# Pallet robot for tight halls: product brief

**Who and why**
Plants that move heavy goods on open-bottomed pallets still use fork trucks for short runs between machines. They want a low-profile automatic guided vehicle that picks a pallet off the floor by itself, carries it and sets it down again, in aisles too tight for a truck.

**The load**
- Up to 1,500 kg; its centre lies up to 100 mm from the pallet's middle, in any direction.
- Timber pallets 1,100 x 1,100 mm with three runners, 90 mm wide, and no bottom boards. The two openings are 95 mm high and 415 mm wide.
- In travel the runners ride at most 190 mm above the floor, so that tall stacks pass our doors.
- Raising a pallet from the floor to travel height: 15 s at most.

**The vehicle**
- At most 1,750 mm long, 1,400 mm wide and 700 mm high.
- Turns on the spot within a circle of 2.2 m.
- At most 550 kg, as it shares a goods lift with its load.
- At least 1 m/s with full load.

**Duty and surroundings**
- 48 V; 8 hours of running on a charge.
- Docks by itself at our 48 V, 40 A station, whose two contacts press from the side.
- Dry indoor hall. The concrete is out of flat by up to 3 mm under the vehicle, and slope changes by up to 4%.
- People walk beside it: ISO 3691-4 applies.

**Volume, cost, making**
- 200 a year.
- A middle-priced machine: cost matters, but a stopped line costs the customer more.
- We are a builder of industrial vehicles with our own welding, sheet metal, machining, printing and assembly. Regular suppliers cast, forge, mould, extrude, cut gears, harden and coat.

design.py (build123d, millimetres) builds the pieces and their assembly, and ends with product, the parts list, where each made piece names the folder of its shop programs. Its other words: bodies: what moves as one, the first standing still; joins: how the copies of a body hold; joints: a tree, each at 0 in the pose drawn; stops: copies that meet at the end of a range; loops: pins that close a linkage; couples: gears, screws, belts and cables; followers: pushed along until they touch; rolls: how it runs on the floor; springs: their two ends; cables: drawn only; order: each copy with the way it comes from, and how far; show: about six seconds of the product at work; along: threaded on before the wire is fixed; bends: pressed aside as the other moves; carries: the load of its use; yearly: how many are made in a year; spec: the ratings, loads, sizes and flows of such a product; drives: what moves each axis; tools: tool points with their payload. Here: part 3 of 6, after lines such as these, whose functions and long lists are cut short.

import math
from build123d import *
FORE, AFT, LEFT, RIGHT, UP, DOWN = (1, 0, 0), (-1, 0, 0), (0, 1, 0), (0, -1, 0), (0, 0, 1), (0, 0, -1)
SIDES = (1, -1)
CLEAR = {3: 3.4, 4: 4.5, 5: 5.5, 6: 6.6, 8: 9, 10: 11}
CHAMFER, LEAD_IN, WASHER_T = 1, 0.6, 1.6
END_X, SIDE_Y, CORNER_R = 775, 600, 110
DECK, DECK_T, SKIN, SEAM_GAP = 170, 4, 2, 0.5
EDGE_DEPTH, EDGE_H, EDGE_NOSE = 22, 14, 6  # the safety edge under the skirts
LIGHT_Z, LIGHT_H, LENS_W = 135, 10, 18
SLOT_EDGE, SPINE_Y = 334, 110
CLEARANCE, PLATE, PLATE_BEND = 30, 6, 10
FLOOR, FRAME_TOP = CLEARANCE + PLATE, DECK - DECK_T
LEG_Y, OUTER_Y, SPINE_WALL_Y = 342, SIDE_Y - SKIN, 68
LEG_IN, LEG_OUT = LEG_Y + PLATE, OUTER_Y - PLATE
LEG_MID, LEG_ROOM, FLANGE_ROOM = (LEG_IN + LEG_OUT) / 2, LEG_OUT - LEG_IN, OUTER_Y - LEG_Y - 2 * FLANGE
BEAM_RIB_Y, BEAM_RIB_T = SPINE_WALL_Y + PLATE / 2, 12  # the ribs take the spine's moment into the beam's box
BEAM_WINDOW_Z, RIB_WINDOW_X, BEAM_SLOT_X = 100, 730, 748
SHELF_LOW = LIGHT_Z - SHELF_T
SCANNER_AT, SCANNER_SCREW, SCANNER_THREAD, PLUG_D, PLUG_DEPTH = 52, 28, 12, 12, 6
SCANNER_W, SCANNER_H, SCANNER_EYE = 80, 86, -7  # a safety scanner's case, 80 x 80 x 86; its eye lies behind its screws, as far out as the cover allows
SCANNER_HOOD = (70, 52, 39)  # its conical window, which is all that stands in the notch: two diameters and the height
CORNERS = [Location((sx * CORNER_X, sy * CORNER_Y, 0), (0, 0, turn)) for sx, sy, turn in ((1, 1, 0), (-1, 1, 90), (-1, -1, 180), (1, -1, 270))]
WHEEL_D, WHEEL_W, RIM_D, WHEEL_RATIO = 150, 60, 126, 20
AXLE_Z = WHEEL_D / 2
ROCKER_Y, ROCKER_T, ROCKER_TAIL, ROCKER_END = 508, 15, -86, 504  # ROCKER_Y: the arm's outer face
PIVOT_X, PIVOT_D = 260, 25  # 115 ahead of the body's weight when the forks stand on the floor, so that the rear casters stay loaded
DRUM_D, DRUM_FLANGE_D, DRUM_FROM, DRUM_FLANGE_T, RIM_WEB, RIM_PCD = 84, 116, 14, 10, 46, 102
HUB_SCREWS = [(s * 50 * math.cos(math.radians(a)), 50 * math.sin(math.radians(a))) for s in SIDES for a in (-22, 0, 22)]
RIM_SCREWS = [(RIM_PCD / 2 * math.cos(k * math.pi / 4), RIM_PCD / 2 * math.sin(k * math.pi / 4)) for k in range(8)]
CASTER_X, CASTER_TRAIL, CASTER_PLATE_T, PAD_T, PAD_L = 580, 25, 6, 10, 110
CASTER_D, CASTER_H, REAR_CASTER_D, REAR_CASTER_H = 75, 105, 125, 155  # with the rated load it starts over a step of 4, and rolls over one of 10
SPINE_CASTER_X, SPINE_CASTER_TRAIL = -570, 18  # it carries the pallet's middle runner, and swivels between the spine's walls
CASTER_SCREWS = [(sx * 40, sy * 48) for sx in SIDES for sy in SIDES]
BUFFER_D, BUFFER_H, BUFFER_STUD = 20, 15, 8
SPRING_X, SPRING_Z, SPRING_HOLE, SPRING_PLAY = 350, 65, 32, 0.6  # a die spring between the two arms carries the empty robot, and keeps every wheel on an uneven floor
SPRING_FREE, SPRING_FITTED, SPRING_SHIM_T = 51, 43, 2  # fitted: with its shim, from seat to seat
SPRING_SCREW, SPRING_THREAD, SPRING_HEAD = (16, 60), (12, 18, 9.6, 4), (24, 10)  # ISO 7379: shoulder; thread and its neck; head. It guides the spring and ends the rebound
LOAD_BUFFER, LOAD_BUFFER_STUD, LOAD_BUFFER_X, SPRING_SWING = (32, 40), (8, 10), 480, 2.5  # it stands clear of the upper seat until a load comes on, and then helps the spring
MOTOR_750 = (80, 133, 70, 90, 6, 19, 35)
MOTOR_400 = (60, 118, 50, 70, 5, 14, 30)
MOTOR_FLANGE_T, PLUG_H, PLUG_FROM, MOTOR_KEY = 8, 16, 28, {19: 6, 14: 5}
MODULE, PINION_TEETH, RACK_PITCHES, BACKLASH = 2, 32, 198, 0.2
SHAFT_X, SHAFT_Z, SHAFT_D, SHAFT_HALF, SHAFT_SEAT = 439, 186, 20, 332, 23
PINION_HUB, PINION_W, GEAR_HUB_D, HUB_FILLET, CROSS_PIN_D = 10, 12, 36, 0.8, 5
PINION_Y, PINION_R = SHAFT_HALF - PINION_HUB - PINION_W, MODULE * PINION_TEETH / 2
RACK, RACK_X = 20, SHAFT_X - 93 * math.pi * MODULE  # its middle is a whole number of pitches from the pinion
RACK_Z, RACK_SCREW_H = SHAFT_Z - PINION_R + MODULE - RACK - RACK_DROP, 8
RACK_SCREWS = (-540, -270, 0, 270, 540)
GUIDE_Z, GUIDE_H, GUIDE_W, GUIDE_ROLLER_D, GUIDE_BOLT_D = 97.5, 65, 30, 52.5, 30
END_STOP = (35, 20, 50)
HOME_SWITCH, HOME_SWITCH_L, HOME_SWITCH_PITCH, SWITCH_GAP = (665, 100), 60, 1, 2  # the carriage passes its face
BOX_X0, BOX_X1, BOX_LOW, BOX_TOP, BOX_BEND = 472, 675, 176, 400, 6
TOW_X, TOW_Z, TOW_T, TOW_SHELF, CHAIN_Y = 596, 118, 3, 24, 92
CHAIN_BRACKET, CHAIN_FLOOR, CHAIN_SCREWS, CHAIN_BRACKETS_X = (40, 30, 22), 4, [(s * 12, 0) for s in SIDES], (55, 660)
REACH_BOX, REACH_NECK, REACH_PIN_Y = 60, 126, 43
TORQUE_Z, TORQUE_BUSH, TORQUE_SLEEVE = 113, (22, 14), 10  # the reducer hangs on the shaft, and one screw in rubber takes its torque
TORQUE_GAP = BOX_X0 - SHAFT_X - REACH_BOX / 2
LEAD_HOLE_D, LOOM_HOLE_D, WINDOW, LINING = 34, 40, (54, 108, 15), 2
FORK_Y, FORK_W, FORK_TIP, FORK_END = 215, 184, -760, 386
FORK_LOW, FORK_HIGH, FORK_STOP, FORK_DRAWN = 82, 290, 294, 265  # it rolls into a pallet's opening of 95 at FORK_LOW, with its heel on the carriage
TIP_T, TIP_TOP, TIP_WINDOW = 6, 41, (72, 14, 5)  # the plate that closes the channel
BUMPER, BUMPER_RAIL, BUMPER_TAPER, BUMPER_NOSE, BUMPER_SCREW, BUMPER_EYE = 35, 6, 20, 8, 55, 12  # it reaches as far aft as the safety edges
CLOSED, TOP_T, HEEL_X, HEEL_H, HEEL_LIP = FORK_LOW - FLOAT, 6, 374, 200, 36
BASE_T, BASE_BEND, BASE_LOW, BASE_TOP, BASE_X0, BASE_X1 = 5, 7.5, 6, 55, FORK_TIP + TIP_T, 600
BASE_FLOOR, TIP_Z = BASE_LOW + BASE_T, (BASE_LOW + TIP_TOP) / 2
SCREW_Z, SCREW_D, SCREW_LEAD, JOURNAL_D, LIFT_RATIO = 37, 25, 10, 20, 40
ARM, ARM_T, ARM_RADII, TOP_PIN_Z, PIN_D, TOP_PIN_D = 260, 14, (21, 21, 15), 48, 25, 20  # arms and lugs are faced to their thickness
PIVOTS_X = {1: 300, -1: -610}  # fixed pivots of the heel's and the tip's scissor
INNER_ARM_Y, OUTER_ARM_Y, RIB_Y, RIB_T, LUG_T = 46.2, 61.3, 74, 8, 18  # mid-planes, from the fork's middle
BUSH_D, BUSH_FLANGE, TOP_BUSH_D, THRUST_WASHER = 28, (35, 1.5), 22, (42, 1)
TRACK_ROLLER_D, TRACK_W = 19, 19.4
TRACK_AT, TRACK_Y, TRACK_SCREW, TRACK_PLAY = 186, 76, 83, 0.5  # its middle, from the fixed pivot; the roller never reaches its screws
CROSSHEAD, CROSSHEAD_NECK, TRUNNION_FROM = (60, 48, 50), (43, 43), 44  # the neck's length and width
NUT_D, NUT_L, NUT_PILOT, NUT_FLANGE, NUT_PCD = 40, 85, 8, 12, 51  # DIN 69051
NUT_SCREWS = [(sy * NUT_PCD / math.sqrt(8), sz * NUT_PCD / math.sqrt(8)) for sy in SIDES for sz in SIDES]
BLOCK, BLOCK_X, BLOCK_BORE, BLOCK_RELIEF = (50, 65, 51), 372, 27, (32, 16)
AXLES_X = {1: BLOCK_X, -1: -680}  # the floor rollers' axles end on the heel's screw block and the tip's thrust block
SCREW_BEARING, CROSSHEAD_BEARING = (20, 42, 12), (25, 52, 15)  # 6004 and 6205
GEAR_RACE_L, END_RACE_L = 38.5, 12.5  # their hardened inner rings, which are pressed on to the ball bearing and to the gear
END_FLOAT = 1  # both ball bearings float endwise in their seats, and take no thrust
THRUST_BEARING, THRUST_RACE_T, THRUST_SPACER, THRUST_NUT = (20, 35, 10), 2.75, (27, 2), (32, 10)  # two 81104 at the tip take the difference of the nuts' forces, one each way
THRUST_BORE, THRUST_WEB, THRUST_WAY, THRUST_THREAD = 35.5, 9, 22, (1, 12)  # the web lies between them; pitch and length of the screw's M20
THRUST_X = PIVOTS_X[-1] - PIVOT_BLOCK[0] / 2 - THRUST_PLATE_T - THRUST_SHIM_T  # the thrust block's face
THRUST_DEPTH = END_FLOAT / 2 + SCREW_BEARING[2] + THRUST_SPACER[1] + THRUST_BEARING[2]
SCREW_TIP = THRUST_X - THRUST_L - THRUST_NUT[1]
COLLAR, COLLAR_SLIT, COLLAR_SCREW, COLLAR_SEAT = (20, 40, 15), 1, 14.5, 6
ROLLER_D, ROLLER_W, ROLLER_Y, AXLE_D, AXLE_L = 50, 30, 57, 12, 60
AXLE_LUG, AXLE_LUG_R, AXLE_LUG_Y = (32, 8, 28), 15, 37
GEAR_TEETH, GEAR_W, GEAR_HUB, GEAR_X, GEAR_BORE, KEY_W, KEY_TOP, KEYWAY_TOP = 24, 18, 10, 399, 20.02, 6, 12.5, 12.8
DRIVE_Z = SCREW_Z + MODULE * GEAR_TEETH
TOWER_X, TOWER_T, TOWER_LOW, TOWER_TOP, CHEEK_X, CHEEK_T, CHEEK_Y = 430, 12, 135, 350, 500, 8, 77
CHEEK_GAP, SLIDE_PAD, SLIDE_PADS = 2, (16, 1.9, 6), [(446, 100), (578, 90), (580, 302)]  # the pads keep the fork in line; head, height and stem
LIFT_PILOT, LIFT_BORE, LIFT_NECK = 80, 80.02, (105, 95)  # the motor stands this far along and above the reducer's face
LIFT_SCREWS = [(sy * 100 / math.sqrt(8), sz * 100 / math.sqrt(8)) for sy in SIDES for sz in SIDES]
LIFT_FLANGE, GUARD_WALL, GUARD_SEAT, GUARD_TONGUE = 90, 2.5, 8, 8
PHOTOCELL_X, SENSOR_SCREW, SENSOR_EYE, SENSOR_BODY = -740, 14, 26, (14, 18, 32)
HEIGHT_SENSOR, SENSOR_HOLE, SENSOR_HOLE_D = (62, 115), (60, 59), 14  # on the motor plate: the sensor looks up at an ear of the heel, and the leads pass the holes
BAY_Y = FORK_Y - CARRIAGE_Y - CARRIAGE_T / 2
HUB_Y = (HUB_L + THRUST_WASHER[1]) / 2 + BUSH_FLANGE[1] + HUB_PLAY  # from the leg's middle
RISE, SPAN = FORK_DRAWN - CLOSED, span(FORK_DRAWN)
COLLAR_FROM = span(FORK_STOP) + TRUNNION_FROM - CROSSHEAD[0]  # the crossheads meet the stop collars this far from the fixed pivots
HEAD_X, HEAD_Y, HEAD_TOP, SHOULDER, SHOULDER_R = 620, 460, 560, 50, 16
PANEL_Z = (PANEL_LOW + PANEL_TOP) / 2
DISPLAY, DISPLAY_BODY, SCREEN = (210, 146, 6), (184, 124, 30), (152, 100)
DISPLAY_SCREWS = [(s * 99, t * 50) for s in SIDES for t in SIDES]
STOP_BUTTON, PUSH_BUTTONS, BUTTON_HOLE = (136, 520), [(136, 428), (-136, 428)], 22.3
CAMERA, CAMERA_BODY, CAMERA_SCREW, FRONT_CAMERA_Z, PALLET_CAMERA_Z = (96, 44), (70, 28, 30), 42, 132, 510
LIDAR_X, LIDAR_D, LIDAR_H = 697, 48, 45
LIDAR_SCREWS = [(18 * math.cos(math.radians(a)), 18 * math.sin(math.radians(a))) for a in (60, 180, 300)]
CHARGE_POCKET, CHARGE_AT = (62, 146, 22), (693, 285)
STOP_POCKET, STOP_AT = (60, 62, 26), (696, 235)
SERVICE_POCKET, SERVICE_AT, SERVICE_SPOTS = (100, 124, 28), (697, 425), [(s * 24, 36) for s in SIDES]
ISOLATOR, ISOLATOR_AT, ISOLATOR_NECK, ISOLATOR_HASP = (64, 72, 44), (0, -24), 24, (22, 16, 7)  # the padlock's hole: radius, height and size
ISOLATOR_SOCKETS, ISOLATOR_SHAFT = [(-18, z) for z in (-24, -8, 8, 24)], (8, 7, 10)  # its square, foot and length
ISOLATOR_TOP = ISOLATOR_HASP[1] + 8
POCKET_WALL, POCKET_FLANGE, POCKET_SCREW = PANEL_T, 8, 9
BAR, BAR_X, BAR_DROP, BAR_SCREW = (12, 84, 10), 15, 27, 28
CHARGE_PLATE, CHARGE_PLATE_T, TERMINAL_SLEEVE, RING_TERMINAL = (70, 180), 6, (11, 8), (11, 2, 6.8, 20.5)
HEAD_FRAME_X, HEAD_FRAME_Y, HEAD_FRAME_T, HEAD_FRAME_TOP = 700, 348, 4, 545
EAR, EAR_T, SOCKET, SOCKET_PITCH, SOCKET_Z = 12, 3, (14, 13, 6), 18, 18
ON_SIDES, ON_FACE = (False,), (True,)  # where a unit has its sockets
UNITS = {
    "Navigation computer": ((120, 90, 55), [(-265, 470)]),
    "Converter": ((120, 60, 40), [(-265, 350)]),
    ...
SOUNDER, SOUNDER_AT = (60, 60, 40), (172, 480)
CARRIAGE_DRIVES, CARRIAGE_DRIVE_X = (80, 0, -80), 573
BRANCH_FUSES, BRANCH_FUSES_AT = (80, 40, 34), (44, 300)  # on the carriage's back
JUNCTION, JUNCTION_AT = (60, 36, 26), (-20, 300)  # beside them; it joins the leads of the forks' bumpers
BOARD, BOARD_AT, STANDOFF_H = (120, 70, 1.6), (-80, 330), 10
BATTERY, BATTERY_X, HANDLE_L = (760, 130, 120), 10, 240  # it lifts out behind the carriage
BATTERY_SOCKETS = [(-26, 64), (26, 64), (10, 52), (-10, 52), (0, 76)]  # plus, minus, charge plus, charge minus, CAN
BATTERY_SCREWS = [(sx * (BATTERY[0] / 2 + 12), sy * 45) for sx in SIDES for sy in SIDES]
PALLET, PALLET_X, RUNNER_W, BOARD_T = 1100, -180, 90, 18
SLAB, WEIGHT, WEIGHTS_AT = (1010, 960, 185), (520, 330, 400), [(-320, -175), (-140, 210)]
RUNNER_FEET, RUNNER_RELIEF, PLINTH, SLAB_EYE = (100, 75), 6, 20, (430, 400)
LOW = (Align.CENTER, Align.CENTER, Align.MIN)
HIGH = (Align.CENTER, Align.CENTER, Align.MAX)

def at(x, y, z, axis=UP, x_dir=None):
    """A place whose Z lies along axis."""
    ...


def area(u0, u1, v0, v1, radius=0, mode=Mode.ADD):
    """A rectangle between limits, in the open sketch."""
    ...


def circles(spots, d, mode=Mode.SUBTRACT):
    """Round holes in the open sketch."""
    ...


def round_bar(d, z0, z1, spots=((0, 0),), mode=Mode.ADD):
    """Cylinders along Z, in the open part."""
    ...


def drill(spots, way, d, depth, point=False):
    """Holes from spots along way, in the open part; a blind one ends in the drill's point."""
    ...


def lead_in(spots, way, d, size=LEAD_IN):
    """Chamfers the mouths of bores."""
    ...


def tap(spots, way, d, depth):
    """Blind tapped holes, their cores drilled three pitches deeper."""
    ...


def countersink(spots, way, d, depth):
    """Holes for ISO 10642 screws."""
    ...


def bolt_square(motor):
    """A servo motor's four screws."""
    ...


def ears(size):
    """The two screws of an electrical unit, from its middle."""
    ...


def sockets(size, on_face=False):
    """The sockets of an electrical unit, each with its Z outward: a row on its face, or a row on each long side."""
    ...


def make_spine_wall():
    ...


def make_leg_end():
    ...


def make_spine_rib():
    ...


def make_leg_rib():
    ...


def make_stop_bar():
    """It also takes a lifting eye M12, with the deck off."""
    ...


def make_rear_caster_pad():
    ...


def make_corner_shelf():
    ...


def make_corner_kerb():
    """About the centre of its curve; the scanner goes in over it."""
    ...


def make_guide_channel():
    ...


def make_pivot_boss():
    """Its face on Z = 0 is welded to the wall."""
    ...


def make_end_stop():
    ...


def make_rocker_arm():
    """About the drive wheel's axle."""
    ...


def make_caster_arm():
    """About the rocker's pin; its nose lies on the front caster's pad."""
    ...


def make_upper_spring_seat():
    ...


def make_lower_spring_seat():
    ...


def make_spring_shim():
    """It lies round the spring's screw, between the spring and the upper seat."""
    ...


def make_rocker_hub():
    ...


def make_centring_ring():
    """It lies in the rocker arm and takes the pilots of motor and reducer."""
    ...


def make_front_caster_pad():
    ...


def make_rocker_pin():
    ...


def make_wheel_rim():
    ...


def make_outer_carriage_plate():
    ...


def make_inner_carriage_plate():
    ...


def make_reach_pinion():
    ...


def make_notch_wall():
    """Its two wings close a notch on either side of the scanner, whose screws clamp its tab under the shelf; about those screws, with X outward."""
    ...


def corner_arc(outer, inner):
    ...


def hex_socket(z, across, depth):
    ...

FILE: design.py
def make_flat_screw(d, length):
    """ISO 10642."""
    with BuildPart() as screw:
        Cone(d / 2, 1.12 * d, 0.62 * d, align=HIGH)
        round_bar(d, -length, 0)
        chamfer(screw.edges().group_by(Axis.Z)[0], 0.1 * d)
        hex_socket(0, {3: 2, 4: 2.5, 5: 3, 6: 4}[d], 0.4 * d)
    return screw.part


def make_set_screw(d, length):
    """ISO 4026."""
    with BuildPart() as screw:
        round_bar(d, -length, 0)
        chamfer(screw.edges().group_by(Axis.Z)[0], 0.1 * d)
        hex_socket(0, d / 2, 0.5 * d)
    return screw.part


def make_pivot_set_screw():
    """ISO 4028 M4 x 6, on the end of its dog point."""
    with BuildPart() as screw:
        round_bar(4, 1.25, 6)
        round_bar(2.5, 0, 1.25)
        hex_socket(6, 2, 2)
    return screw.part


def make_shoulder_screw():
    """ISO 7379, on its shoulder's end; the thread points to -Z."""
    (d, length), (size, reach, neck, neck_l), (head, head_h) = SPRING_SCREW, SPRING_THREAD, SPRING_HEAD
    with BuildPart() as screw:
        round_bar(d, 0, length)
        chamfer(screw.edges().group_by(Axis.Z)[0], 0.5)
        round_bar(head, length, length + head_h)
        round_bar(neck, -neck_l, 0)
        round_bar(size, -reach, -neck_l)
        chamfer(screw.edges().group_by(Axis.Z)[0] + screw.edges().group_by(Axis.Z)[-1], CHAMFER)
        hex_socket(length + head_h, d / 2, 0.55 * size)
    return screw.part


def make_thrust_nut():
    """A slotted precision lock nut."""
    outside, width = THRUST_NUT
    with BuildPart() as nut:
        with BuildSketch():
            Circle(outside / 2)
            circles([(0, 0)], JOURNAL_D)
            with PolarLocations(outside / 2, 4):
                Rectangle(4, 4, mode=Mode.SUBTRACT)
        extrude(amount=width)
    return nut.part


def make_lock_nut(d):
    """ISO 10511."""
    across, height = {3: (5.5, 4), 4: (7, 5)}[d]
    with BuildPart() as nut:
        with BuildSketch():
            RegularPolygon(across / 2, 6, major_radius=False)
        extrude(amount=0.8 * d)
        round_bar(across - 0.3, 0.8 * d, height)
        Hole(d / 2)
    return nut.part


def make_circlip(groove, t, lug):
    """DIN 471, as it sits in its groove."""
    inner = groove / 2
    with BuildPart() as clip:
        with BuildSketch():
            circles([(0, 0.15 * lug)], groove + 1.1 * lug, Mode.ADD)
            area(-1.4 * lug, 1.4 * lug, -inner - lug, 0)
            Circle(inner + lug, mode=Mode.INTERSECT)
            Circle(inner, mode=Mode.SUBTRACT)
            area(-lug / 2, lug / 2, -groove, 0, mode=Mode.SUBTRACT)
            circles([(s * 0.95 * lug, -inner - 0.35 * lug) for s in SIDES], 0.45 * lug)
        extrude(amount=t)
    return clip.part


def make_collar_half():
    """About the shaft, which runs along X; one screw goes through it and the other into it."""
    bore, outside, width = COLLAR
    with BuildPart() as half:
        with BuildSketch(Plane.YZ):
            Circle(outside / 2)
            Circle(bore / 2, mode=Mode.SUBTRACT)
            area(-outside, outside, COLLAR_SLIT / 2, outside, mode=Mode.INTERSECT)
        extrude(amount=width / 2, both=True)
        drill([(0, COLLAR_SCREW, 0)], UP, CLEAR[5], outside)
        drill([(0, COLLAR_SCREW, COLLAR_SEAT)], UP, 9, outside)
        drill([(0, -COLLAR_SCREW, 0)], UP, 5, outside)
    return half.part


def make_roller_axle():
    with BuildPart() as pin:
        round_bar(AXLE_D, 0, AXLE_L)
        chamfer(pin.edges().filter_by(GeomType.CIRCLE), 1)
        tap([(0, 0, 0)], UP, 6, 12)  # for a puller
    return pin.part


def make_ring(bore, outside, z0, z1):
    """A bush, a washer, a bearing's ring, a spring pin or an insert."""
    with BuildPart() as ring:
        round_bar(outside, z0, z1)
        Hole(bore / 2)
    return ring.part


def make_bush(bore, outside, length):
    """From Z = 0 down, its leading end chamfered."""
    with BuildPart() as bush:
        round_bar(outside, -length, 0)
        chamfer(bush.edges().group_by(Axis.Z)[0], 0.4)
        Hole((bore + 0.04) / 2)
    return bush.part


def make_flanged_bush(bore, outside, length, flange):
    t = BUSH_FLANGE[1]
    with BuildPart() as bush:
        round_bar(outside, t - length, 0)
        round_bar(flange, 0, t)
        chamfer(bush.edges().group_by(Axis.Z)[0], LEAD_IN)
        Hole((bore + 0.04) / 2)
        lead_in([(0, 0, t)], DOWN, bore + 0.04)
    return bush.part


def make_crosshead_roller():
    bore, outside, width = CROSSHEAD_BEARING
    with BuildPart() as bearing:
        round_bar(outside, 0, width)
        Hole(bore / 2)
        fillet(bearing.edges().filter_by(GeomType.CIRCLE), 1.1)
    return bearing.part


def make_torque_bush():
    """Its flange stands on Z = 0, and its neck goes half through the plate."""
    with BuildPart() as bush:
        round_bar(TORQUE_BUSH[0], 0, TORQUE_GAP)
        round_bar(TORQUE_BUSH[1], -PLATE / 2, 0)
        Hole(TORQUE_SLEEVE / 2)
    return bush.part


def make_standoff():
    with BuildPart() as standoff:
        with BuildSketch():
            RegularPolygon(2.75, 6, major_radius=False)
        extrude(amount=STANDOFF_H)
        round_bar(3, -6, 0)
        round_bar(3, STANDOFF_H - 6, STANDOFF_H, mode=Mode.SUBTRACT)
    return standoff.part


def make_buffer(d=BUFFER_D, height=BUFFER_H, stud=6, stud_l=BUFFER_STUD):
    with BuildPart() as buffer:
        round_bar(d, 0, height)
        fillet(buffer.edges().group_by(Axis.Z)[-1], 2)
        round_bar(stud, -stud_l, 0)
    return buffer.part


def make_grommet(width, height, radius, t):
    """It lines an opening in a plate of thickness t, and laps its edge on both sides."""
    def outline(grow):
        with BuildSketch() as opening:
            if width == height:
                Circle(radius + grow)
            else:
                RectangleRounded(width + 2 * grow, height + 2 * grow, radius + grow)
        return opening.sketch

    with BuildPart() as grommet:
        extrude(outline(0), amount=t / 2, both=True)
        for s in SIDES:
            extrude(Plane.XY.offset(s * t / 2) * outline(LINING), amount=s * LINING)
        extrude(outline(-LINING), amount=t, both=True, mode=Mode.SUBTRACT)
    return grommet.part


def make_round_grommet(d, t):
    return make_grommet(d, d, d / 2, t)


def make_track_roller():
    with BuildPart() as roller:
        round_bar(TRACK_ROLLER_D, 0.6, 11.6)
        chamfer(roller.edges().filter_by(GeomType.CIRCLE), 0.5)
        round_bar(13, 0, 0.6)
        round_bar(8, -CHEEK_T, 0)
        hex_socket(11.6, 4, 4)
    return roller.part


def make_guide_roller():
    """A combined roller for the channel 65 x 30; its face bears on the channel's web."""
    with BuildPart() as roller:
        round_bar(GUIDE_ROLLER_D, 5, 22)
        fillet(roller.edges().filter_by(GeomType.CIRCLE), 2)
        round_bar(40, 0, 27)
        round_bar(GUIDE_BOLT_D, -6, 0)
    return roller.part


def make_slide_pad():
    head, height, stem = SLIDE_PAD
    with BuildPart() as pad:
        round_bar(head, 0, height)
        chamfer(pad.edges().group_by(Axis.Z)[-1], LEAD_IN)
        round_bar(stem + 0.08, -7, 0)
    return pad.part


def make_chain_bracket():
    """The cables are tied into it."""
    length, width, height = CHAIN_BRACKET
    with BuildPart() as bracket:
        Box(length, width, height, align=LOW)
        with Locations((0, 0, CHAIN_FLOOR)):
            Box(length, width - 4, height, align=LOW, mode=Mode.SUBTRACT)
        countersink([(x, y, CHAIN_FLOOR) for x, y in CHAIN_SCREWS], DOWN, 3, CHAIN_FLOOR)
    return bracket.part


# ---------------------------------------------------------------- bought: drives and wheels


def make_servo_motor(motor):
    """Stator, with the brake's and the encoder's cases behind it; the shaft points along +Z, the plugs sit on +X."""
    size, length, pilot, _, screw, shaft, _ = motor
    with BuildPart() as stator:
        with BuildSketch():
            RectangleRounded(size, size, 5)
            circles(bolt_square(motor), CLEAR[screw])
        extrude(amount=-MOTOR_FLANGE_T)
        for z0, z1, inset in ((MOTOR_FLANGE_T, length - 50, 0), (length - 50, length - 22, 2), (length - 22, length, 6)):
            with BuildSketch(Plane.XY.offset(-z0)) as case:
                Rectangle(size - inset, size - inset)
                chamfer(case.vertices(), 0.31 * size - inset)
            extrude(amount=z0 - z1)
        round_bar(pilot, 0, 3)
        with Locations((size / 2 - 4, 0, PLUG_FROM - length)):
            Box(PLUG_H + 4, 30, 40, align=(Align.MIN, Align.CENTER, Align.CENTER))
        round_bar(shaft + 0.1, 8 - length, 3, mode=Mode.SUBTRACT)
        round_bar(size / 2 + 1, 54 - length, -15, mode=Mode.SUBTRACT)
        round_bar(0.6 * size + 1, 33.5 - length, 38.5 - length, mode=Mode.SUBTRACT)
    return stator.part


def make_servo_rotor(motor):
    """Shaft, magnets and brake disc."""
    size, length, _, _, _, shaft, shaft_length = motor
    with BuildPart() as rotor:
        round_bar(shaft, 9 - length, shaft_length)
        chamfer(rotor.edges().group_by(Axis.Z)[-1], 1)
        with Locations((shaft / 2, 0, 10)):
            Box(4, MOTOR_KEY[shaft], shaft_length - 13, align=LOW)  # key, DIN 6885
        round_bar(size / 2, 54.5 - length, -15.5)
        round_bar(0.6 * size, 34 - length, 38 - length)
    return rotor.part


def make_reducer_input(motor, stem):
    """A reducer's keyed hub and sun shaft, about the motor's face."""
    shaft, shaft_length = motor[5:]
    with BuildPart() as hub:
        round_bar(shaft + 11, 8, shaft_length + 5)
        round_bar(14, shaft_length + 5, stem)
        round_bar(shaft, 8, shaft_length + 0.1, mode=Mode.SUBTRACT)
        with Locations((shaft / 2, 0, 8)):
            Box(4.4, MOTOR_KEY[shaft], shaft_length - 8, align=LOW, mode=Mode.SUBTRACT)
    return hub.part


def motor_seat(motor, z, stem):
    """Pilot, tapped holes and the room of the input shaft, in a reducer whose motor stands on it at height z."""
    round_bar(motor[2] + 0.02, z - 4, z, mode=Mode.SUBTRACT)
    round_bar(motor[5] + 12, z - motor[6] - 5.5, z, mode=Mode.SUBTRACT)
    round_bar(14.1, z - stem - 0.5, z, mode=Mode.SUBTRACT)
    round_bar(motor[4], z - 14, z, bolt_square(motor), Mode.SUBTRACT)


def make_hub_reducer_case():
    with BuildPart() as case:
        round_bar(MOTOR_750[2], -4, 0)
        round_bar(DRUM_FLANGE_D, 0, DRUM_FROM - 2)
        round_bar(64, DRUM_FROM - 2, 58)
        round_bar(31, -4, 25.5, mode=Mode.SUBTRACT)
        round_bar(14.1, 0, 58, mode=Mode.SUBTRACT)
        round_bar(6, 0, DRUM_FROM - 2, HUB_SCREWS, Mode.SUBTRACT)
    return case.part


def make_hub_reducer_drum():
    with BuildPart() as drum:
        round_bar(DRUM_D, DRUM_FROM, DRUM_FROM + WHEEL_W)
        chamfer(drum.edges().group_by(Axis.Z)[-1], 2)
        round_bar(DRUM_FLANGE_D, DRUM_FROM, DRUM_FROM + DRUM_FLANGE_T)
        round_bar(64.1, DRUM_FROM, 58.2, mode=Mode.SUBTRACT)
        round_bar(14.4, DRUM_FROM, 66, mode=Mode.SUBTRACT)
        round_bar(6, DRUM_FROM, DRUM_FROM + DRUM_FLANGE_T, RIM_SCREWS, Mode.SUBTRACT)
    return drum.part


def make_tyre():
    with BuildPart() as tyre:
        round_bar(WHEEL_D, 0, WHEEL_W)
        fillet(tyre.edges().filter_by(GeomType.CIRCLE), 4)
        Hole((RIM_D + 0.1) / 2)  # with its bond line
    return tyre.part


def shaft_key(x0, length, mode=Mode.ADD):
    """A DIN 6885 key, or its seat, on top of a shaft along X."""
    with BuildSketch(Plane.XY.offset(KEY_TOP)) as key:
        with Locations((x0 + length / 2, 0)):
            SlotOverall(length, KEY_W)
    extrude(key.sketch, amount=-KEY_W, mode=mode)


def make_screw_key():
    with BuildPart() as key:
        shaft_key(0, GEAR_W + GEAR_HUB)
    return key.part


def along_x(d, x0, x1, mode=Mode.ADD):
    with Locations(at(x0, 0, 0, FORE)):
        Cylinder(d / 2, x1 - x0, align=LOW, mode=mode)


def make_lift_reducer_case():
    """About the motor's axis, at the height of the output shaft, which points along -X."""
    face, top = -LIFT_NECK[0], LIFT_NECK[1]
    with BuildPart() as case:
        Box(90, 90, 90)
        chamfer(case.edges().filter_by(Axis.Y), 6)
        along_x(86, face, -45)
        along_x(LIFT_PILOT, face - 4, face)
        with BuildSketch(Plane.YZ.offset(face)):
            RectangleRounded(LIFT_FLANGE, LIFT_FLANGE, 5)
            circles(LIFT_SCREWS, 6)
        extrude(amount=12)
        with BuildSketch(Plane.XY.offset(45)):
            RectangleRounded(78, MOTOR_750[0], 5)
        extrude(amount=top - 45)
        along_x(JOURNAL_D + 0.1, face - 4, -7.3, Mode.SUBTRACT)
        along_x(JOURNAL_D + 0.1, -8, -6, Mode.SUBTRACT)
        motor_seat(MOTOR_750, top, top)
    return case.part


def make_lift_reducer_shaft():
    gear = GEAR_X - TOWER_X - TOWER_T - LIFT_NECK[0]
    with BuildPart() as shaft:
        along_x(JOURNAL_D, gear - END_RACE_L - 0.5, -7.5)
        chamfer(shaft.edges().group_by(Axis.X)[0], 0.5)
        shaft_key(gear + 1, GEAR_W + GEAR_HUB + 2)
    return shaft.part


def make_reach_reducer_case():
    """About the cross shaft, which runs along Y."""
    half = REACH_BOX / 2
    with BuildPart() as case:
        with Locations((0, 0, -half)):
            Box(REACH_BOX, 70, 89, align=LOW)
        round_bar(REACH_BOX - 2, 59, REACH_NECK - 22)
        with BuildSketch(Plane.XY.offset(REACH_NECK)):
            RectangleRounded(REACH_BOX, REACH_BOX, 4)
        extrude(amount=-22)
        drill([(0, -35, 0)], LEFT, GEAR_HUB_D + 0.1, 70)
        drill([(half, 0, TORQUE_Z)], AFT, 6, 14)
        motor_seat(MOTOR_400, REACH_NECK, REACH_NECK - GEAR_HUB_D / 2)
    return case.part


def make_reach_reducer_sleeve():
    with BuildPart() as sleeve:
        with Locations(at(0, -36, 0, LEFT)):
            Cylinder(GEAR_HUB_D / 2, 36 + REACH_PIN_Y + 7, align=LOW)
        drill([(0, -36, 0)], LEFT, SHAFT_D + 0.02, 100)
        drill([(0, REACH_PIN_Y, GEAR_HUB_D / 2)], DOWN, CROSS_PIN_D, GEAR_HUB_D)
    return sleeve.part


def make_rack():
    """Module 2, 20 x 20; its back lies on Y = 0."""
    pitch, lean = math.pi * MODULE, math.tan(math.radians(20))
    half = RACK_PITCHES // 2
    tooth = [(-pitch / 4 - 1.25 * MODULE * lean, RACK - 2.25 * MODULE), (-pitch / 4 + MODULE * lean, RACK)]
    tooth += [(-x, z) for x, z in reversed(tooth)]
    with BuildPart() as rack:
        with BuildSketch(Plane.XZ):
            teeth = [((k + 0.5) * pitch + x, z) for k in range(-half, half) for x, z in tooth]
            Polygon((teeth[-1][0], 0), *reversed(teeth), (teeth[0][0], 0), align=None)
        extrude(amount=RACK)
        drill([(x, 0, RACK_SCREW_H) for x in RACK_SCREWS], RIGHT, 6, RACK)
    return rack.part


def make_ball_screw():
    """Right-handed toward the heel and left-handed toward the tip; the threads are drawn plain."""
    tip, heel = THRUST_X - END_FLOAT / 2, BLOCK_X - BLOCK[0] / 2
    with BuildPart() as screw:
        along_x(JOURNAL_D, SCREW_TIP, GEAR_X + GEAR_W + GEAR_HUB + 1)
        chamfer(screw.edges().filter_by(GeomType.CIRCLE), 0.5)
        along_x(SCREW_D, tip, heel)
        with BuildSketch():  # the stop collars' grooves
            for way, pivot in PIVOTS_X.items():
                area(pivot - way * COLLAR_FROM, pivot - way * (COLLAR_FROM - COLLAR[2]), COLLAR[0] / 2, SCREW_D)
        revolve(axis=Axis.X, mode=Mode.SUBTRACT)
        shaft_key(GEAR_X, GEAR_W + GEAR_HUB, Mode.SUBTRACT)
    return screw.part


def make_ball_nut():
    with BuildPart() as nut:
        with BuildSketch():
            Circle(31)
            Rectangle(48, 62, mode=Mode.INTERSECT)
            circles([*NUT_SCREWS, (0, NUT_PCD / 2), (0, -NUT_PCD / 2)], CLEAR[6])
        extrude(amount=-NUT_FLANGE)
        round_bar(NUT_D, NUT_PILOT - NUT_L, NUT_PILOT)
        chamfer(nut.edges().group_by(Axis.Z)[-1], 0.8)
        Hole(SCREW_D / 2 + 0.05)
    return nut.part


def make_floor_roller():
    with BuildPart() as roller:
        Cylinder(ROLLER_D / 2, ROLLER_W)
        fillet(roller.edges().filter_by(GeomType.CIRCLE), 2)
        Hole(8.05)
        for s in SIDES:
            round_bar(21, *sorted((s * (ROLLER_W / 2 - 5.1), s * ROLLER_W / 2)), mode=Mode.SUBTRACT)
    return roller.part


def make_floor_roller_sleeve():
    """The bearings and their spacer."""
    with BuildPart() as sleeve:
        round_bar(16, AXLE_LUG_Y + AXLE_LUG[1] / 2 + 0.2 - ROLLER_Y, FORK_W / 2 - BASE_T - 0.2 - ROLLER_Y)
        for s in SIDES:
            round_bar(20.9, *sorted((s * (ROLLER_W / 2 - 5), s * ROLLER_W / 2)))
        Hole((AXLE_D + 0.02) / 2)
    return sleeve.part


def make_caster_plate():
    with BuildPart() as plate:
        with BuildSketch():
            RectangleRounded(102, 118, 10)
            circles(CASTER_SCREWS, CLEAR[10])
        extrude(amount=-CASTER_PLATE_T)
        round_bar(20, -20, -CASTER_PLATE_T)
        round_bar(44, -20, -14)
    return plate.part


def make_caster_yoke(d, height, trail=CASTER_TRAIL):
    axle = d / 2 - height
    with BuildPart() as yoke:
        round_bar(78, -24, -CASTER_PLATE_T - 0.1)
        with BuildSketch(Plane.XZ):
            Polygon((-36, -24), (-trail - 14, axle), (-trail + 14, axle), (30, -24), align=None)
            circles([(-trail, axle)], 28, Mode.ADD)
        extrude(amount=7, both=True)
        with Locations(at(-trail, 0, axle, LEFT)):
            Cylinder(7.5, 72)
            with Locations((0, 0, 34), (0, 0, -34)):
                Cylinder(11, 4)
        round_bar(20.1, -20.1, 0, mode=Mode.SUBTRACT)
        round_bar(44.1, -20.1, -13.9, mode=Mode.SUBTRACT)
    return yoke.part


def make_caster_wheel(d):
    with BuildPart() as wheel:
        round_bar(d, 7.2, 36)
        fillet(wheel.edges().filter_by(GeomType.CIRCLE), 3)
        Hole(7.55)
        round_bar(26, 31.8, 36, mode=Mode.SUBTRACT)
    return wheel.part


# ---------------------------------------------------------------- bought: electrics


def make_unit(size, fins=0, rows=ON_SIDES):
    """A cased unit on a plate with two ears, with its sockets and, if it runs warm, fins."""
    length, width, height = size
    with BuildPart() as unit:
        with BuildSketch():
            RectangleRounded(length + 2 * EAR, width, 3)
            circles(ears(size), CLEAR[4])
        extrude(amount=EAR_T)
        with BuildSketch():
            RectangleRounded(length, width, 3)
        extrude(amount=height)
        with Locations(*[place for on_face in rows for place in sockets(size, on_face)]):
            Box(*SOCKET, align=LOW, mode=Mode.SUBTRACT)
        if fins:
            with Locations((0, 11 * (rows == ON_FACE), height)), GridLocations((length - 16) / fins, 0, fins, 1):
                Box((length - 16) / fins - 3, width - 28, 6, align=HIGH, mode=Mode.SUBTRACT)
    return unit.part


def make_battery():
    length, width, height = BATTERY
    with BuildPart() as battery:
        with BuildSketch():
            RectangleRounded(length + 48, width - 14, 6)
            circles(BATTERY_SCREWS, CLEAR[6])
        extrude(amount=4)
        Box(length, width - 8, height, align=LOW)
        with Locations((0, 0, 8)):
            Box(length, width, height - 8, align=LOW)
        with BuildSketch(Plane.XY.offset(height)):  # a sunk handle, over its middle
            with GridLocations(0, 46, 1, 2):
                RectangleRounded(HANDLE_L, 28, 8)
        extrude(amount=-22, mode=Mode.SUBTRACT)
        drill([(length / 2, y, z) for y, z in BATTERY_SOCKETS], AFT, 12, SOCKET[2])
    return battery.part


def make_lidar():
    with BuildPart() as lidar:
        round_bar(LIDAR_D, 0, LIDAR_H)
        fillet(lidar.edges().group_by(Axis.Z)[-1], 6)
        round_bar(LIDAR_D + 10, 0, 4)
        round_bar(3, 0, 8, LIDAR_SCREWS, Mode.SUBTRACT)
        round_bar(PLUG_D, -10, 0)
    return lidar.part


def make_scanner():
    """It hangs from its foot, so that its window looks out through the notch, along +X."""
    radius, (root_d, end_d, hood) = SCANNER_W / 2, SCANNER_HOOD
    with BuildPart() as scanner:
        with BuildSketch() as case:
            circles([(SCANNER_EYE, 0)], SCANNER_W, Mode.ADD)
            area(SCANNER_EYE - radius, SCANNER_EYE, -radius, radius)
            fillet(case.vertices().group_by(Axis.X)[0], 6)
        extrude(amount=hood - SCANNER_H)
        with Locations((SCANNER_EYE, 0, -SCANNER_H)):
            Cone(end_d / 2, root_d / 2, hood, align=LOW)
        fillet(scanner.edges().group_by(Axis.Z)[0], 3)
        with BuildSketch(Plane.XY.offset(-SCANNER_H)):  # the pillar in its blind sector
            area(SCANNER_EYE - radius, SCANNER_EYE - radius / 2, -radius / 2, radius / 2, 3)
        extrude(amount=hood)
        round_bar(4, -SCANNER_THREAD, 0, [(0, s * SCANNER_SCREW) for s in SIDES], Mode.SUBTRACT)
        round_bar(PLUG_D, -PLUG_DEPTH, 0, mode=Mode.SUBTRACT)
    return scanner.part


def make_left_safety_edge():
    """From the middle of the front, round two corners, to the end of the leg."""
    x, radius = END_X - SKIN, CORNER_R - SKIN
    with BuildPart() as edge:
        with BuildSketch():
            RectangleRounded(2 * (x + EDGE_DEPTH), 2 * (OUTER_Y + EDGE_DEPTH), radius + EDGE_DEPTH)
        extrude(amount=EDGE_H)
        fillet(edge.edges().group_by(Axis.Z)[0] + edge.edges().group_by(Axis.Z)[-1], EDGE_NOSE)
        with BuildSketch():
            RectangleRounded(2 * x, 2 * OUTER_Y, radius)
            area(-2 * x, 2 * x, -2 * OUTER_Y, SEAM_GAP)
            area(-2 * x, 0, 0, LEG_Y)
        extrude(amount=EDGE_H, mode=Mode.SUBTRACT)
    return edge.part


def make_right_safety_edge():
    return mirror(make_left_safety_edge(), Plane.XZ)


def make_spine_safety_edge():
    with BuildPart() as edge:
        with BuildSketch(Plane.XZ) as section:
            area(-EDGE_DEPTH, 0, 0, EDGE_H)
            fillet(section.vertices().group_by(Axis.X)[0], EDGE_NOSE)
        extrude(amount=SPINE_Y, both=True)
    return edge.part


def make_bumper_rail():
    """About the middle of its back, with Z toward the fork's tip."""
    with BuildPart() as rail:
        with BuildSketch():
            RectangleRounded(FORK_W, TIP_TOP - BASE_LOW, 2)
            circles([(0, 0)], BUMPER_EYE)
            circles([(s * BUMPER_SCREW, 0) for s in SIDES], 5)
        extrude(amount=BUMPER_RAIL)
    return rail.part


def make_bumper_cushion():
    """It tapers, and so leads the fork in between a pallet's runners;"""
    flank = [(FORK_W / 2, BUMPER_RAIL), (FORK_W / 2 - BUMPER_TAPER, BUMPER)]
    with BuildPart() as cushion:
        with BuildSketch(Plane.XZ):
            Polygon(*flank, *[(-x, z) for x, z in reversed(flank)], align=None)
        extrude(amount=(TIP_TOP - BASE_LOW) / 2, both=True)
        fillet(cushion.edges().group_by(Axis.Z)[-1], BUMPER_NOSE)
        round_bar(BUMPER_EYE, 0, BUMPER, mode=Mode.SUBTRACT)
        round_bar(6, 0, BUMPER_RAIL + 2, [(s * BUMPER_SCREW, 0) for s in SIDES], Mode.SUBTRACT)
    return cushion.part


def make_camera():
    with BuildPart() as camera:
        with BuildSketch():
            RectangleRounded(*CAMERA, 3)
            circles([(s * CAMERA_SCREW, 0) for s in SIDES], CLEAR[3])
        extrude(amount=SKIN)
        with BuildSketch():
            RectangleRounded(*CAMERA_BODY[:2], 3)
        extrude(amount=-CAMERA_BODY[2])
        round_bar(12, SKIN - 1, SKIN, [(x, 0) for x in (-24, 0, 24)], Mode.SUBTRACT)
    return camera.part


def make_sensor(look, eye):
    """A small optical sensor on a foot; it looks this way, from this height."""
    length, width, height = SENSOR_BODY
    with BuildPart() as sensor:
        with BuildSketch():
            RectangleRounded(length, 2 * SENSOR_SCREW + 10, 2)
            circles([(0, s * SENSOR_SCREW) for s in SIDES], CLEAR[3])
        extrude(amount=4)
        Box(length, width, height, align=LOW)
        drill([(look[0] * length / 2, look[1] * width / 2, eye)], -Vector(look), 9, 1)
    return sensor.part


def make_home_switch():
    """About its lock nut's face, on the spine's wall."""
    face = BAY_Y - SWITCH_GAP - SPINE_WALL_Y - PLATE
    with BuildPart() as switch:
        round_bar(12, face - HOME_SWITCH_L, face)
        with BuildSketch():
            RegularPolygon(8.5, 6, major_radius=False)
        extrude(amount=4)
    return switch.part


def make_ring_terminal():
    """Its palm on Z = 0, its barrel along +X."""
    palm, t, barrel, end = RING_TERMINAL
    with BuildPart() as terminal:
        with BuildSketch():
            Circle(palm / 2)
            area(0, palm, -palm / 2, palm / 2)
            circles([(0, 0)], 6.4)
        extrude(amount=t)
        with Locations(at(palm - 2, 0, barrel / 2 + 0.2, FORE)):
            Cylinder(barrel / 2, end - palm + 2, align=LOW)
    return terminal.part


def make_antenna():
    with BuildPart() as antenna:
        along_x(6, 0, PLATE + 4)
        along_x(10, -16, 0)
        with Locations((-10, 0, 0)):
            Cone(4, 2.5, 85, align=LOW)
    return antenna.part


def make_led_strip():
    with BuildPart() as strip:
        extrude(corner_arc(CORNER_R - LENS_W, CORNER_R - LENS_W - 3), amount=LIGHT_H)
    return strip.part


def make_display():
    with BuildPart() as display:
        with BuildSketch():
            RectangleRounded(*DISPLAY[:2], 5)
        extrude(amount=DISPLAY[2])
        chamfer(display.edges().group_by(Axis.Z)[-1], 1)
        with BuildSketch():
            RectangleRounded(*DISPLAY_BODY[:2], 2)
        extrude(amount=-DISPLAY_BODY[2])
        with Locations((0, 0, DISPLAY[2])):
            Box(*SCREEN, 2, align=HIGH, mode=Mode.SUBTRACT)
        round_bar(3, 0, 5, DISPLAY_SCREWS, Mode.SUBTRACT)
    return display.part


def make_display_glass():
    with BuildPart() as glass:
        with Locations((0, 0, DISPLAY[2] - 2)):
            Box(*SCREEN, 1.5, align=LOW)
    return glass.part


def make_stop_button():
    """For a 22.3 hole, IEC 60947-5."""
    with BuildPart() as button:
        round_bar(29.5, 0, 11)
        fillet(button.edges().group_by(Axis.Z)[-1], 1.2)
        round_bar(22, -13, 0)
        round_bar(18.3, -1, 11, mode=Mode.SUBTRACT)
    return button.part


def make_stop_mushroom():
    with BuildPart() as mushroom:
        round_bar(30, 20, 39)
        fillet(mushroom.edges().group_by(Axis.Z)[-1], 9)
        round_bar(18.2, 4, 20)
    return mushroom.part


def make_stop_contacts():
    with BuildPart() as contacts:
        with BuildSketch(Plane.XY.offset(-13)):
            RectangleRounded(29.5, 29.5, 2)
        extrude(amount=-6)
        with Locations((0, 0, -19)), GridLocations(10, 0, 2, 1):
            Box(9.7, 38, 28, align=HIGH)
    return contacts.part


def make_push_button():
    with BuildPart() as button:
        round_bar(25, 0, 2.2)
        round_bar(17, 2.2, 2.5)
        round_bar(22, -16, 0)
        round_bar(19, -30, -16)
    return button.part


def make_release_switch():
    """For a 22.3 hole; its key is out."""
    with BuildPart() as switch:
        round_bar(28, 0, 9)
        fillet(switch.edges().group_by(Axis.Z)[-1], 2)
        round_bar(22, -16, 0)
        round_bar(19, -30, -16)
        with Locations((0, 0, 9)):
            Box(2, 9, 8, align=HIGH, mode=Mode.SUBTRACT)
    return switch.part


def make_service_socket():
    """For a 22.3 hole."""
    with BuildPart() as socket:
        round_bar(28, 0, 3)
        round_bar(22, -16, 8)
        round_bar(19, -30, -16)
        round_bar(16, -4, 8, mode=Mode.SUBTRACT)
        round_bar(2.5, -4, 5, [(s * 4, 0) for s in SIDES])
    return socket.part


def make_isolator():
    """About the front of the panel that it hangs behind; its terminals lie under a cover."""
    (length, width, depth), (square, foot, shaft) = ISOLATOR, ISOLATOR_SHAFT
    with BuildPart() as isolator:
        with BuildSketch(Plane.XY.offset(-POCKET_WALL)):
            RectangleRounded(length, width, 6)
        extrude(amount=-depth)
        round_bar(ISOLATOR_NECK, -POCKET_WALL, foot)
        with Locations((0, 0, foot)):
            Box(square, square, shaft, align=LOW)
        drill([(0, 0, foot + shaft)], DOWN, 4, 8)
        drill([(x, y, -POCKET_WALL - depth) for x, y in ISOLATOR_SOCKETS], UP, 12, SOCKET[2])
    return isolator.part


def make_isolator_collar():
    """The isolator's nut; switched off, the handle lies beside its lug, and a padlock goes through both."""
    radius, height, d = ISOLATOR_HASP
    with BuildPart() as collar:
        round_bar(2 * radius + 20, 0, 6)
        Hole(ISOLATOR_NECK / 2)
        with BuildSketch(Plane.XZ.offset(-7)):
            area(radius - 7, radius + 7, 0, ISOLATOR_TOP, 3)
            circles([(radius, height)], d)
        extrude(amount=-3)
    return collar.part

def make_isolator_handle():
    (radius, height, d), (square, foot, shaft) = ISOLATOR_HASP, ISOLATOR_SHAFT
    with BuildPart() as handle:
        with BuildSketch(Plane.XY.offset(ISOLATOR_TOP)):
            SlotOverall(2 * radius + 18, 12, rotation=90)
            Circle(11)
        extrude(amount=foot + 1 - ISOLATOR_TOP)
        fillet(handle.edges().group_by(Axis.Z)[-1], 2)
        Box(square, square, foot + shaft, align=LOW, mode=Mode.SUBTRACT)
        countersink([(0, 0, ISOLATOR_TOP)], DOWN, 4, ISOLATOR_TOP)
        drill([(6, -radius, height)], AFT, d, 12)
    return handle.part


def make_button_nut():
    with BuildPart() as nut:
        with BuildSketch():
            RegularPolygon(12.5, 6, major_radius=False)
            Circle(11, mode=Mode.SUBTRACT)
        extrude(amount=-4)
    return nut.part


# ---------------------------------------------------------------- the load


def make_pallet():
    with BuildPart() as pallet:
        with GridLocations(0, (PALLET - RUNNER_W) / 2, 1, 3):
            Box(PALLET, RUNNER_W, FORK_DRAWN - DECK, align=LOW)
        with Locations((0, 0, FORK_DRAWN - DECK)):
            Box(PALLET, PALLET, BOARD_T, align=LOW)
        with BuildSketch():
            for s in SIDES:
                area(s * RUNNER_FEET[1] / 2, s * (PALLET / 2 - RUNNER_FEET[0]), -PALLET, PALLET)
        extrude(amount=RUNNER_RELIEF, mode=Mode.SUBTRACT)
    return pallet.part


def make_slab():
    with BuildPart() as slab:
        Box(*SLAB[:2], PLINTH, align=LOW)
        with Locations((0, 0, PLINTH)):
            Box(SLAB[0] - 8, SLAB[1] - 8, SLAB[2] - PLINTH, align=LOW)
        chamfer(slab.edges().group_by(Axis.Z)[-1], 4)
        with Locations(*[at(s * SLAB_EYE[0], s * SLAB_EYE[1], SLAB[2] + 16, LEFT, UP) for s in SIDES]):
            Torus(18, 6)  # lifting eyes
    return slab.part


def make_test_weight():
    with BuildPart() as weight:
        Box(*WEIGHT, align=LOW)
        chamfer(weight.edges(), 5)
        with BuildSketch(Plane.XZ) as notch:
            Polygon((-125, WEIGHT[2]), (-75, WEIGHT[2] - 125), (75, WEIGHT[2] - 125), (125, WEIGHT[2]), align=None)
            fillet(notch.vertices().group_by(Axis.Y)[0], 40)
        extrude(amount=WEIGHT[1], both=True, mode=Mode.SUBTRACT)
        with Locations(at(0, 0, WEIGHT[2] - 45, FORE)):
            Cylinder(18, WEIGHT[0] - 100)  # lifting bar
    return weight.part


# ---------------------------------------------------------------- places; left comes before right, the heel's scissor before the tip's


def out(s):
    """The way to the left (1) or to the right (-1)."""
    return (0, s, 0)


def half_turn(s):
    """Turns a left piece about Z into a right one."""
    return Rot(0, 0, 0 if s > 0 else 180)


def turned_over(s):
    """Turns a left plate about X into a right one."""
    return Rot(0 if s > 0 else 180, 0, 0)


def spread(place, spots, z=0, flip=False):
    """Places of the screws at these spots of a placed part."""
    return [place * Pos(x, y, z) * Rot(180 * flip, 0, 0) for x, y in spots]


def on_head_frame(y, z):
    return at(HEAD_FRAME_X, y, z, FORE, LEFT)


def arm_place(fork, way, s, inner):
    """An arm about its foot, its bushes' flanges away from its mate: the inner one stands on the crosshead, the outer one on the fixed pivot."""
    y, face, lean = (INNER_ARM_Y, -s, way) if inner else (OUTER_ARM_Y, s, -way)
    return at(PIVOTS_X[way] - way * SPAN * inner, fork + s * y, SCREW_Z, out(face), (lean * SPAN, 0, RISE + TOP_PIN_Z - SCREW_Z))


FORKS = [s * FORK_Y for s in SIDES]
SCISSORS = [(fork, way) for fork in FORKS for way in SIDES]
PAIRS = [(fork, way, s) for fork, way in SCISSORS for s in SIDES]
INNER_ARMS, OUTER_ARMS = ([arm_place(*pair, inner) for pair in PAIRS] for inner in (True, False))
CENTRE_PINS = [place * at(ARM / 2, 0, ARM_T / 2, DOWN, FORE) for place in OUTER_ARMS]
TOP_PINS = [at(PIVOTS_X[way], fork + s * (INNER_ARM_Y + ARM_T / 2), TOP_PIN_Z + RISE, out(-s), FORE) for fork, way, s in PAIRS]
PIVOT_BLOCKS = [Pos(PIVOTS_X[way], fork + s * (FORK_W / 2 - BASE_T), BASE_FLOOR) * half_turn(s) for fork, way, s in PAIRS]
COLLARS = [Pos(PIVOTS_X[way] - way * (COLLAR_FROM - COLLAR[2] / 2), fork, SCREW_Z) * Rot(turn, 0, 0) for fork, way in SCISSORS for turn in (0, 180)]
CROSSHEADS = [Pos(PIVOTS_X[way] - way * SPAN, fork, SCREW_Z) * half_turn(way) for fork, way in SCISSORS]
NUTS = [place * at(-TRUNNION_FROM, 0, 0, FORE, UP) for place in CROSSHEADS]
BLOCKS = [Pos(BLOCK_X, fork, SCREW_Z) for fork in FORKS]
THRUST_BLOCKS = [at(THRUST_X, fork, SCREW_Z, AFT, RIGHT) for fork in FORKS]
THRUST_BEARINGS = [place * at(0, 0, z, way) for place in THRUST_BLOCKS for z, way in ((THRUST_DEPTH, DOWN), (THRUST_DEPTH + THRUST_WEB, UP))]
SCREW_SEATS = [seat for heel, tip in zip(BLOCKS, THRUST_BLOCKS) for seat in (heel * at(-BLOCK[0] / 2, 0, 0, FORE), tip * Pos(0, 0, END_FLOAT / 2))]
TRACKS = [Pos(PIVOTS_X[way] - way * TRACK_AT, fork + s * TRACK_Y, FORK_DRAWN - TOP_T) for fork, way, s in PAIRS]
BUMPERS = [at(FORK_TIP, fork, TIP_Z, AFT, RIGHT) for fork in FORKS]
PHOTOCELLS = [Pos(PHOTOCELL_X, fork, BASE_FLOOR) for fork in FORKS]
HEIGHT_SENSORS = [at(TOWER_X, s * (FORK_Y - HEIGHT_SENSOR[0]), HEIGHT_SENSOR[1], AFT, RIGHT) for s in SIDES]
FLOOR_ROLLERS = [at(AXLES_X[way], fork + s * ROLLER_Y, ROLLER_D / 2, out(s)) for fork, way, s in PAIRS]
LIFT_REDUCERS = [Pos(TOWER_X + TOWER_T + LIFT_NECK[0], fork, DRIVE_Z) for fork in FORKS]
GEAR_HOUSINGS = [at(TOWER_X, fork, DRIVE_Z, AFT, RIGHT) for fork in FORKS]
HALF_TOOTH = Rot(180 / GEAR_TEETH, 0, 0)
LIFT_GEARS = [Pos(GEAR_X, fork, z) * turn * at(0, 0, 0, FORE, UP) for fork in FORKS for z, turn in ((SCREW_Z, Rot()), (DRIVE_Z, HALF_TOOTH))]
HUBS_Y = [s * (LEG_MID + t * HUB_Y) for s in SIDES for t in SIDES]  # the rocker arm's, then the caster arm's
SPRINGS = [Pos(SPRING_X, s * LEG_MID, SPRING_Z) for s in SIDES]
WHEELS = [at(0, s * ROCKER_Y, AXLE_Z, out(s), FORE) for s in SIDES]
WHEEL_MOTORS = [at(0, s * (ROCKER_Y - ROCKER_T), AXLE_Z, out(s), UP) for s in SIDES]
LIFT_MOTORS = [place * at(0, 0, LIFT_NECK[1], DOWN, FORE) for place in LIFT_REDUCERS]
REACH_REDUCER = Pos(SHAFT_X, -FORK_Y, SHAFT_Z)
REACH_MOTOR = REACH_REDUCER * at(0, 0, REACH_NECK, DOWN, LEFT)
PINIONS = [at(SHAFT_X, s * PINION_Y, SHAFT_Z, out(s), DOWN) for s in SIDES]
CASTERS = [Pos(x, s * LEG_MID, height) for x, height in ((CASTER_X, CASTER_H), (-CASTER_X, REAR_CASTER_H)) for s in SIDES]
SPINE_CASTER_PLACE = Pos(SPINE_CASTER_X, 0, CASTER_H)
SCANNERS = [corner * Pos(SCANNER_AT, SCANNER_AT, SHELF_LOW) * Rot(0, 0, 45) for corner in CORNERS]
TORQUE_SCREW = at(BOX_X0 - TORQUE_GAP, -FORK_Y, SHAFT_Z + TORQUE_Z, FORE)
BOSSES = [at(PIVOT_X, s * y, AXLE_Z, out(s * way), DOWN) for s in SIDES for y, way in ((LEG_IN, 1), (LEG_OUT, -1))]
DRIVES = [on_head_frame(*spot) for spot in UNITS["Servo drive"][1]] + [Pos(CARRIAGE_DRIVE_X, y, BOX_LOW + PLATE) * half_turn(1 if y >= 0 else -1) for y in CARRIAGE_DRIVES]
BRANCH_FUSES_PLACE, JUNCTION_PLACE = (at(BOX_X0 + PLATE, *spot, FORE, UP) for spot in (BRANCH_FUSES_AT, JUNCTION_AT))
SOUNDER_PLACE = at(HEAD_FRAME_X - HEAD_FRAME_T, *SOUNDER_AT, AFT, UP)
PANEL_FACE = at(END_X - SKIN, 0, PANEL_Z, FORE, LEFT)
CHARGE_MOUTH = at(CHARGE_AT[0], SKIN - HEAD_Y, CHARGE_AT[1], RIGHT, FORE)
STOP_MOUTH, SERVICE_MOUTH = (at(x, HEAD_Y - SKIN, z, LEFT, AFT) for x, z in (STOP_AT, SERVICE_AT))
POCKETS = [(STOP_MOUTH, STOP_POCKET), (SERVICE_MOUTH, SERVICE_POCKET)]
SERVICE_SOCKET, RELEASE_SWITCH, ISOLATOR_PLACE = (SERVICE_MOUTH * Pos(*spot, -SERVICE_POCKET[2]) for spot in (*SERVICE_SPOTS, ISOLATOR_AT))
BARS = [CHARGE_MOUTH * Pos(s * BAR_X, -BAR_DROP, -CHARGE_POCKET[2]) for s in SIDES]
TERMINALS = [place * at(0, 0, -TERMINAL_SLEEVE[1], DOWN, (s, 0, 0)) for place, s in zip(BARS, SIDES)]
STOPS = [at(END_X - SKIN, *STOP_BUTTON, FORE, LEFT), STOP_MOUTH * Pos(0, 0, -STOP_POCKET[2])]
PUSHES = [at(END_X - SKIN, *spot, FORE, LEFT) for spot in PUSH_BUTTONS]
CAMERAS = [at(END_X - SKIN, 0, FRONT_CAMERA_Z, FORE, LEFT), at(HEAD_X, 0, PALLET_CAMERA_Z, AFT, LEFT)]
STOP_Y = LEG_Y - PLATE - END_STOP[1] / 2
CHAIN_BRACKETS = [*(Pos(x, CHAIN_Y, FLOOR) for x in CHAIN_BRACKETS_X), at(TOW_X, CHAIN_Y, TOW_Z + TOW_SHELF, DOWN, FORE)]
BEAM_RIBS = [Pos(RIB_WINDOW_X, s * BEAM_RIB_Y, BEAM_WINDOW_Z) for s in SIDES]
CENTRE_Z = (SCREW_Z + TOP_PIN_Z + RISE) / 2
HOME_SWITCH_PLACE = at(HOME_SWITCH[0], -SPINE_WALL_Y - PLATE, HOME_SWITCH[1], RIGHT)

if __name__ == "__main__":
    spine_wall, leg_end, spine_rib, leg_rib, stop_bar = make_spine_wall(), make_leg_end(), make_spine_rib(), make_leg_rib(), make_stop_bar()
    rear_pad, shelf, guide, boss, end_stop, rack = make_rear_caster_pad(), make_corner_shelf(), make_guide_channel(), make_pivot_boss(), make_end_stop(), make_rack()
    rocker_arm, rocker_hub, front_pad, rocker_pin, rim, tyre = make_rocker_arm(), make_rocker_hub(), make_front_caster_pad(), make_rocker_pin(), make_wheel_rim(), make_tyre()
    caster_arm, upper_seat, lower_seat, spring_screw, spring_shim = make_caster_arm(), make_upper_spring_seat(), make_lower_spring_seat(), make_shoulder_screw(), make_spring_shim()
    rocker_spring, load_buffer = make_ring(SPRING_SCREW[0] + SPRING_PLAY, SPRING_HOLE - SPRING_PLAY, 0, SPRING_FITTED - SPRING_SHIM_T), make_buffer(*LOAD_BUFFER, *LOAD_BUFFER_STUD)
    hub_case, hub_drum, hub_input = make_hub_reducer_case(), make_hub_reducer_drum(), make_reducer_input(MOTOR_750, ROCKER_T + 65)
    motor, rotor, buffer, centring_ring = make_servo_motor(MOTOR_750), make_servo_rotor(MOTOR_750), make_buffer(), make_centring_ring()
    caster_plate, caster_yoke, caster_wheel = make_caster_plate(), make_caster_yoke(CASTER_D, CASTER_H), make_caster_wheel(CASTER_D)
    rear_yoke, rear_wheel, kerb, notch_wall = make_caster_yoke(REAR_CASTER_D, REAR_CASTER_H), make_caster_wheel(REAR_CASTER_D), make_corner_kerb(), make_notch_wall()
    outer_plate, inner_plate, guide_roller, pinion = make_outer_carriage_plate(), make_inner_carriage_plate(), make_guide_roller(), make_reach_pinion()
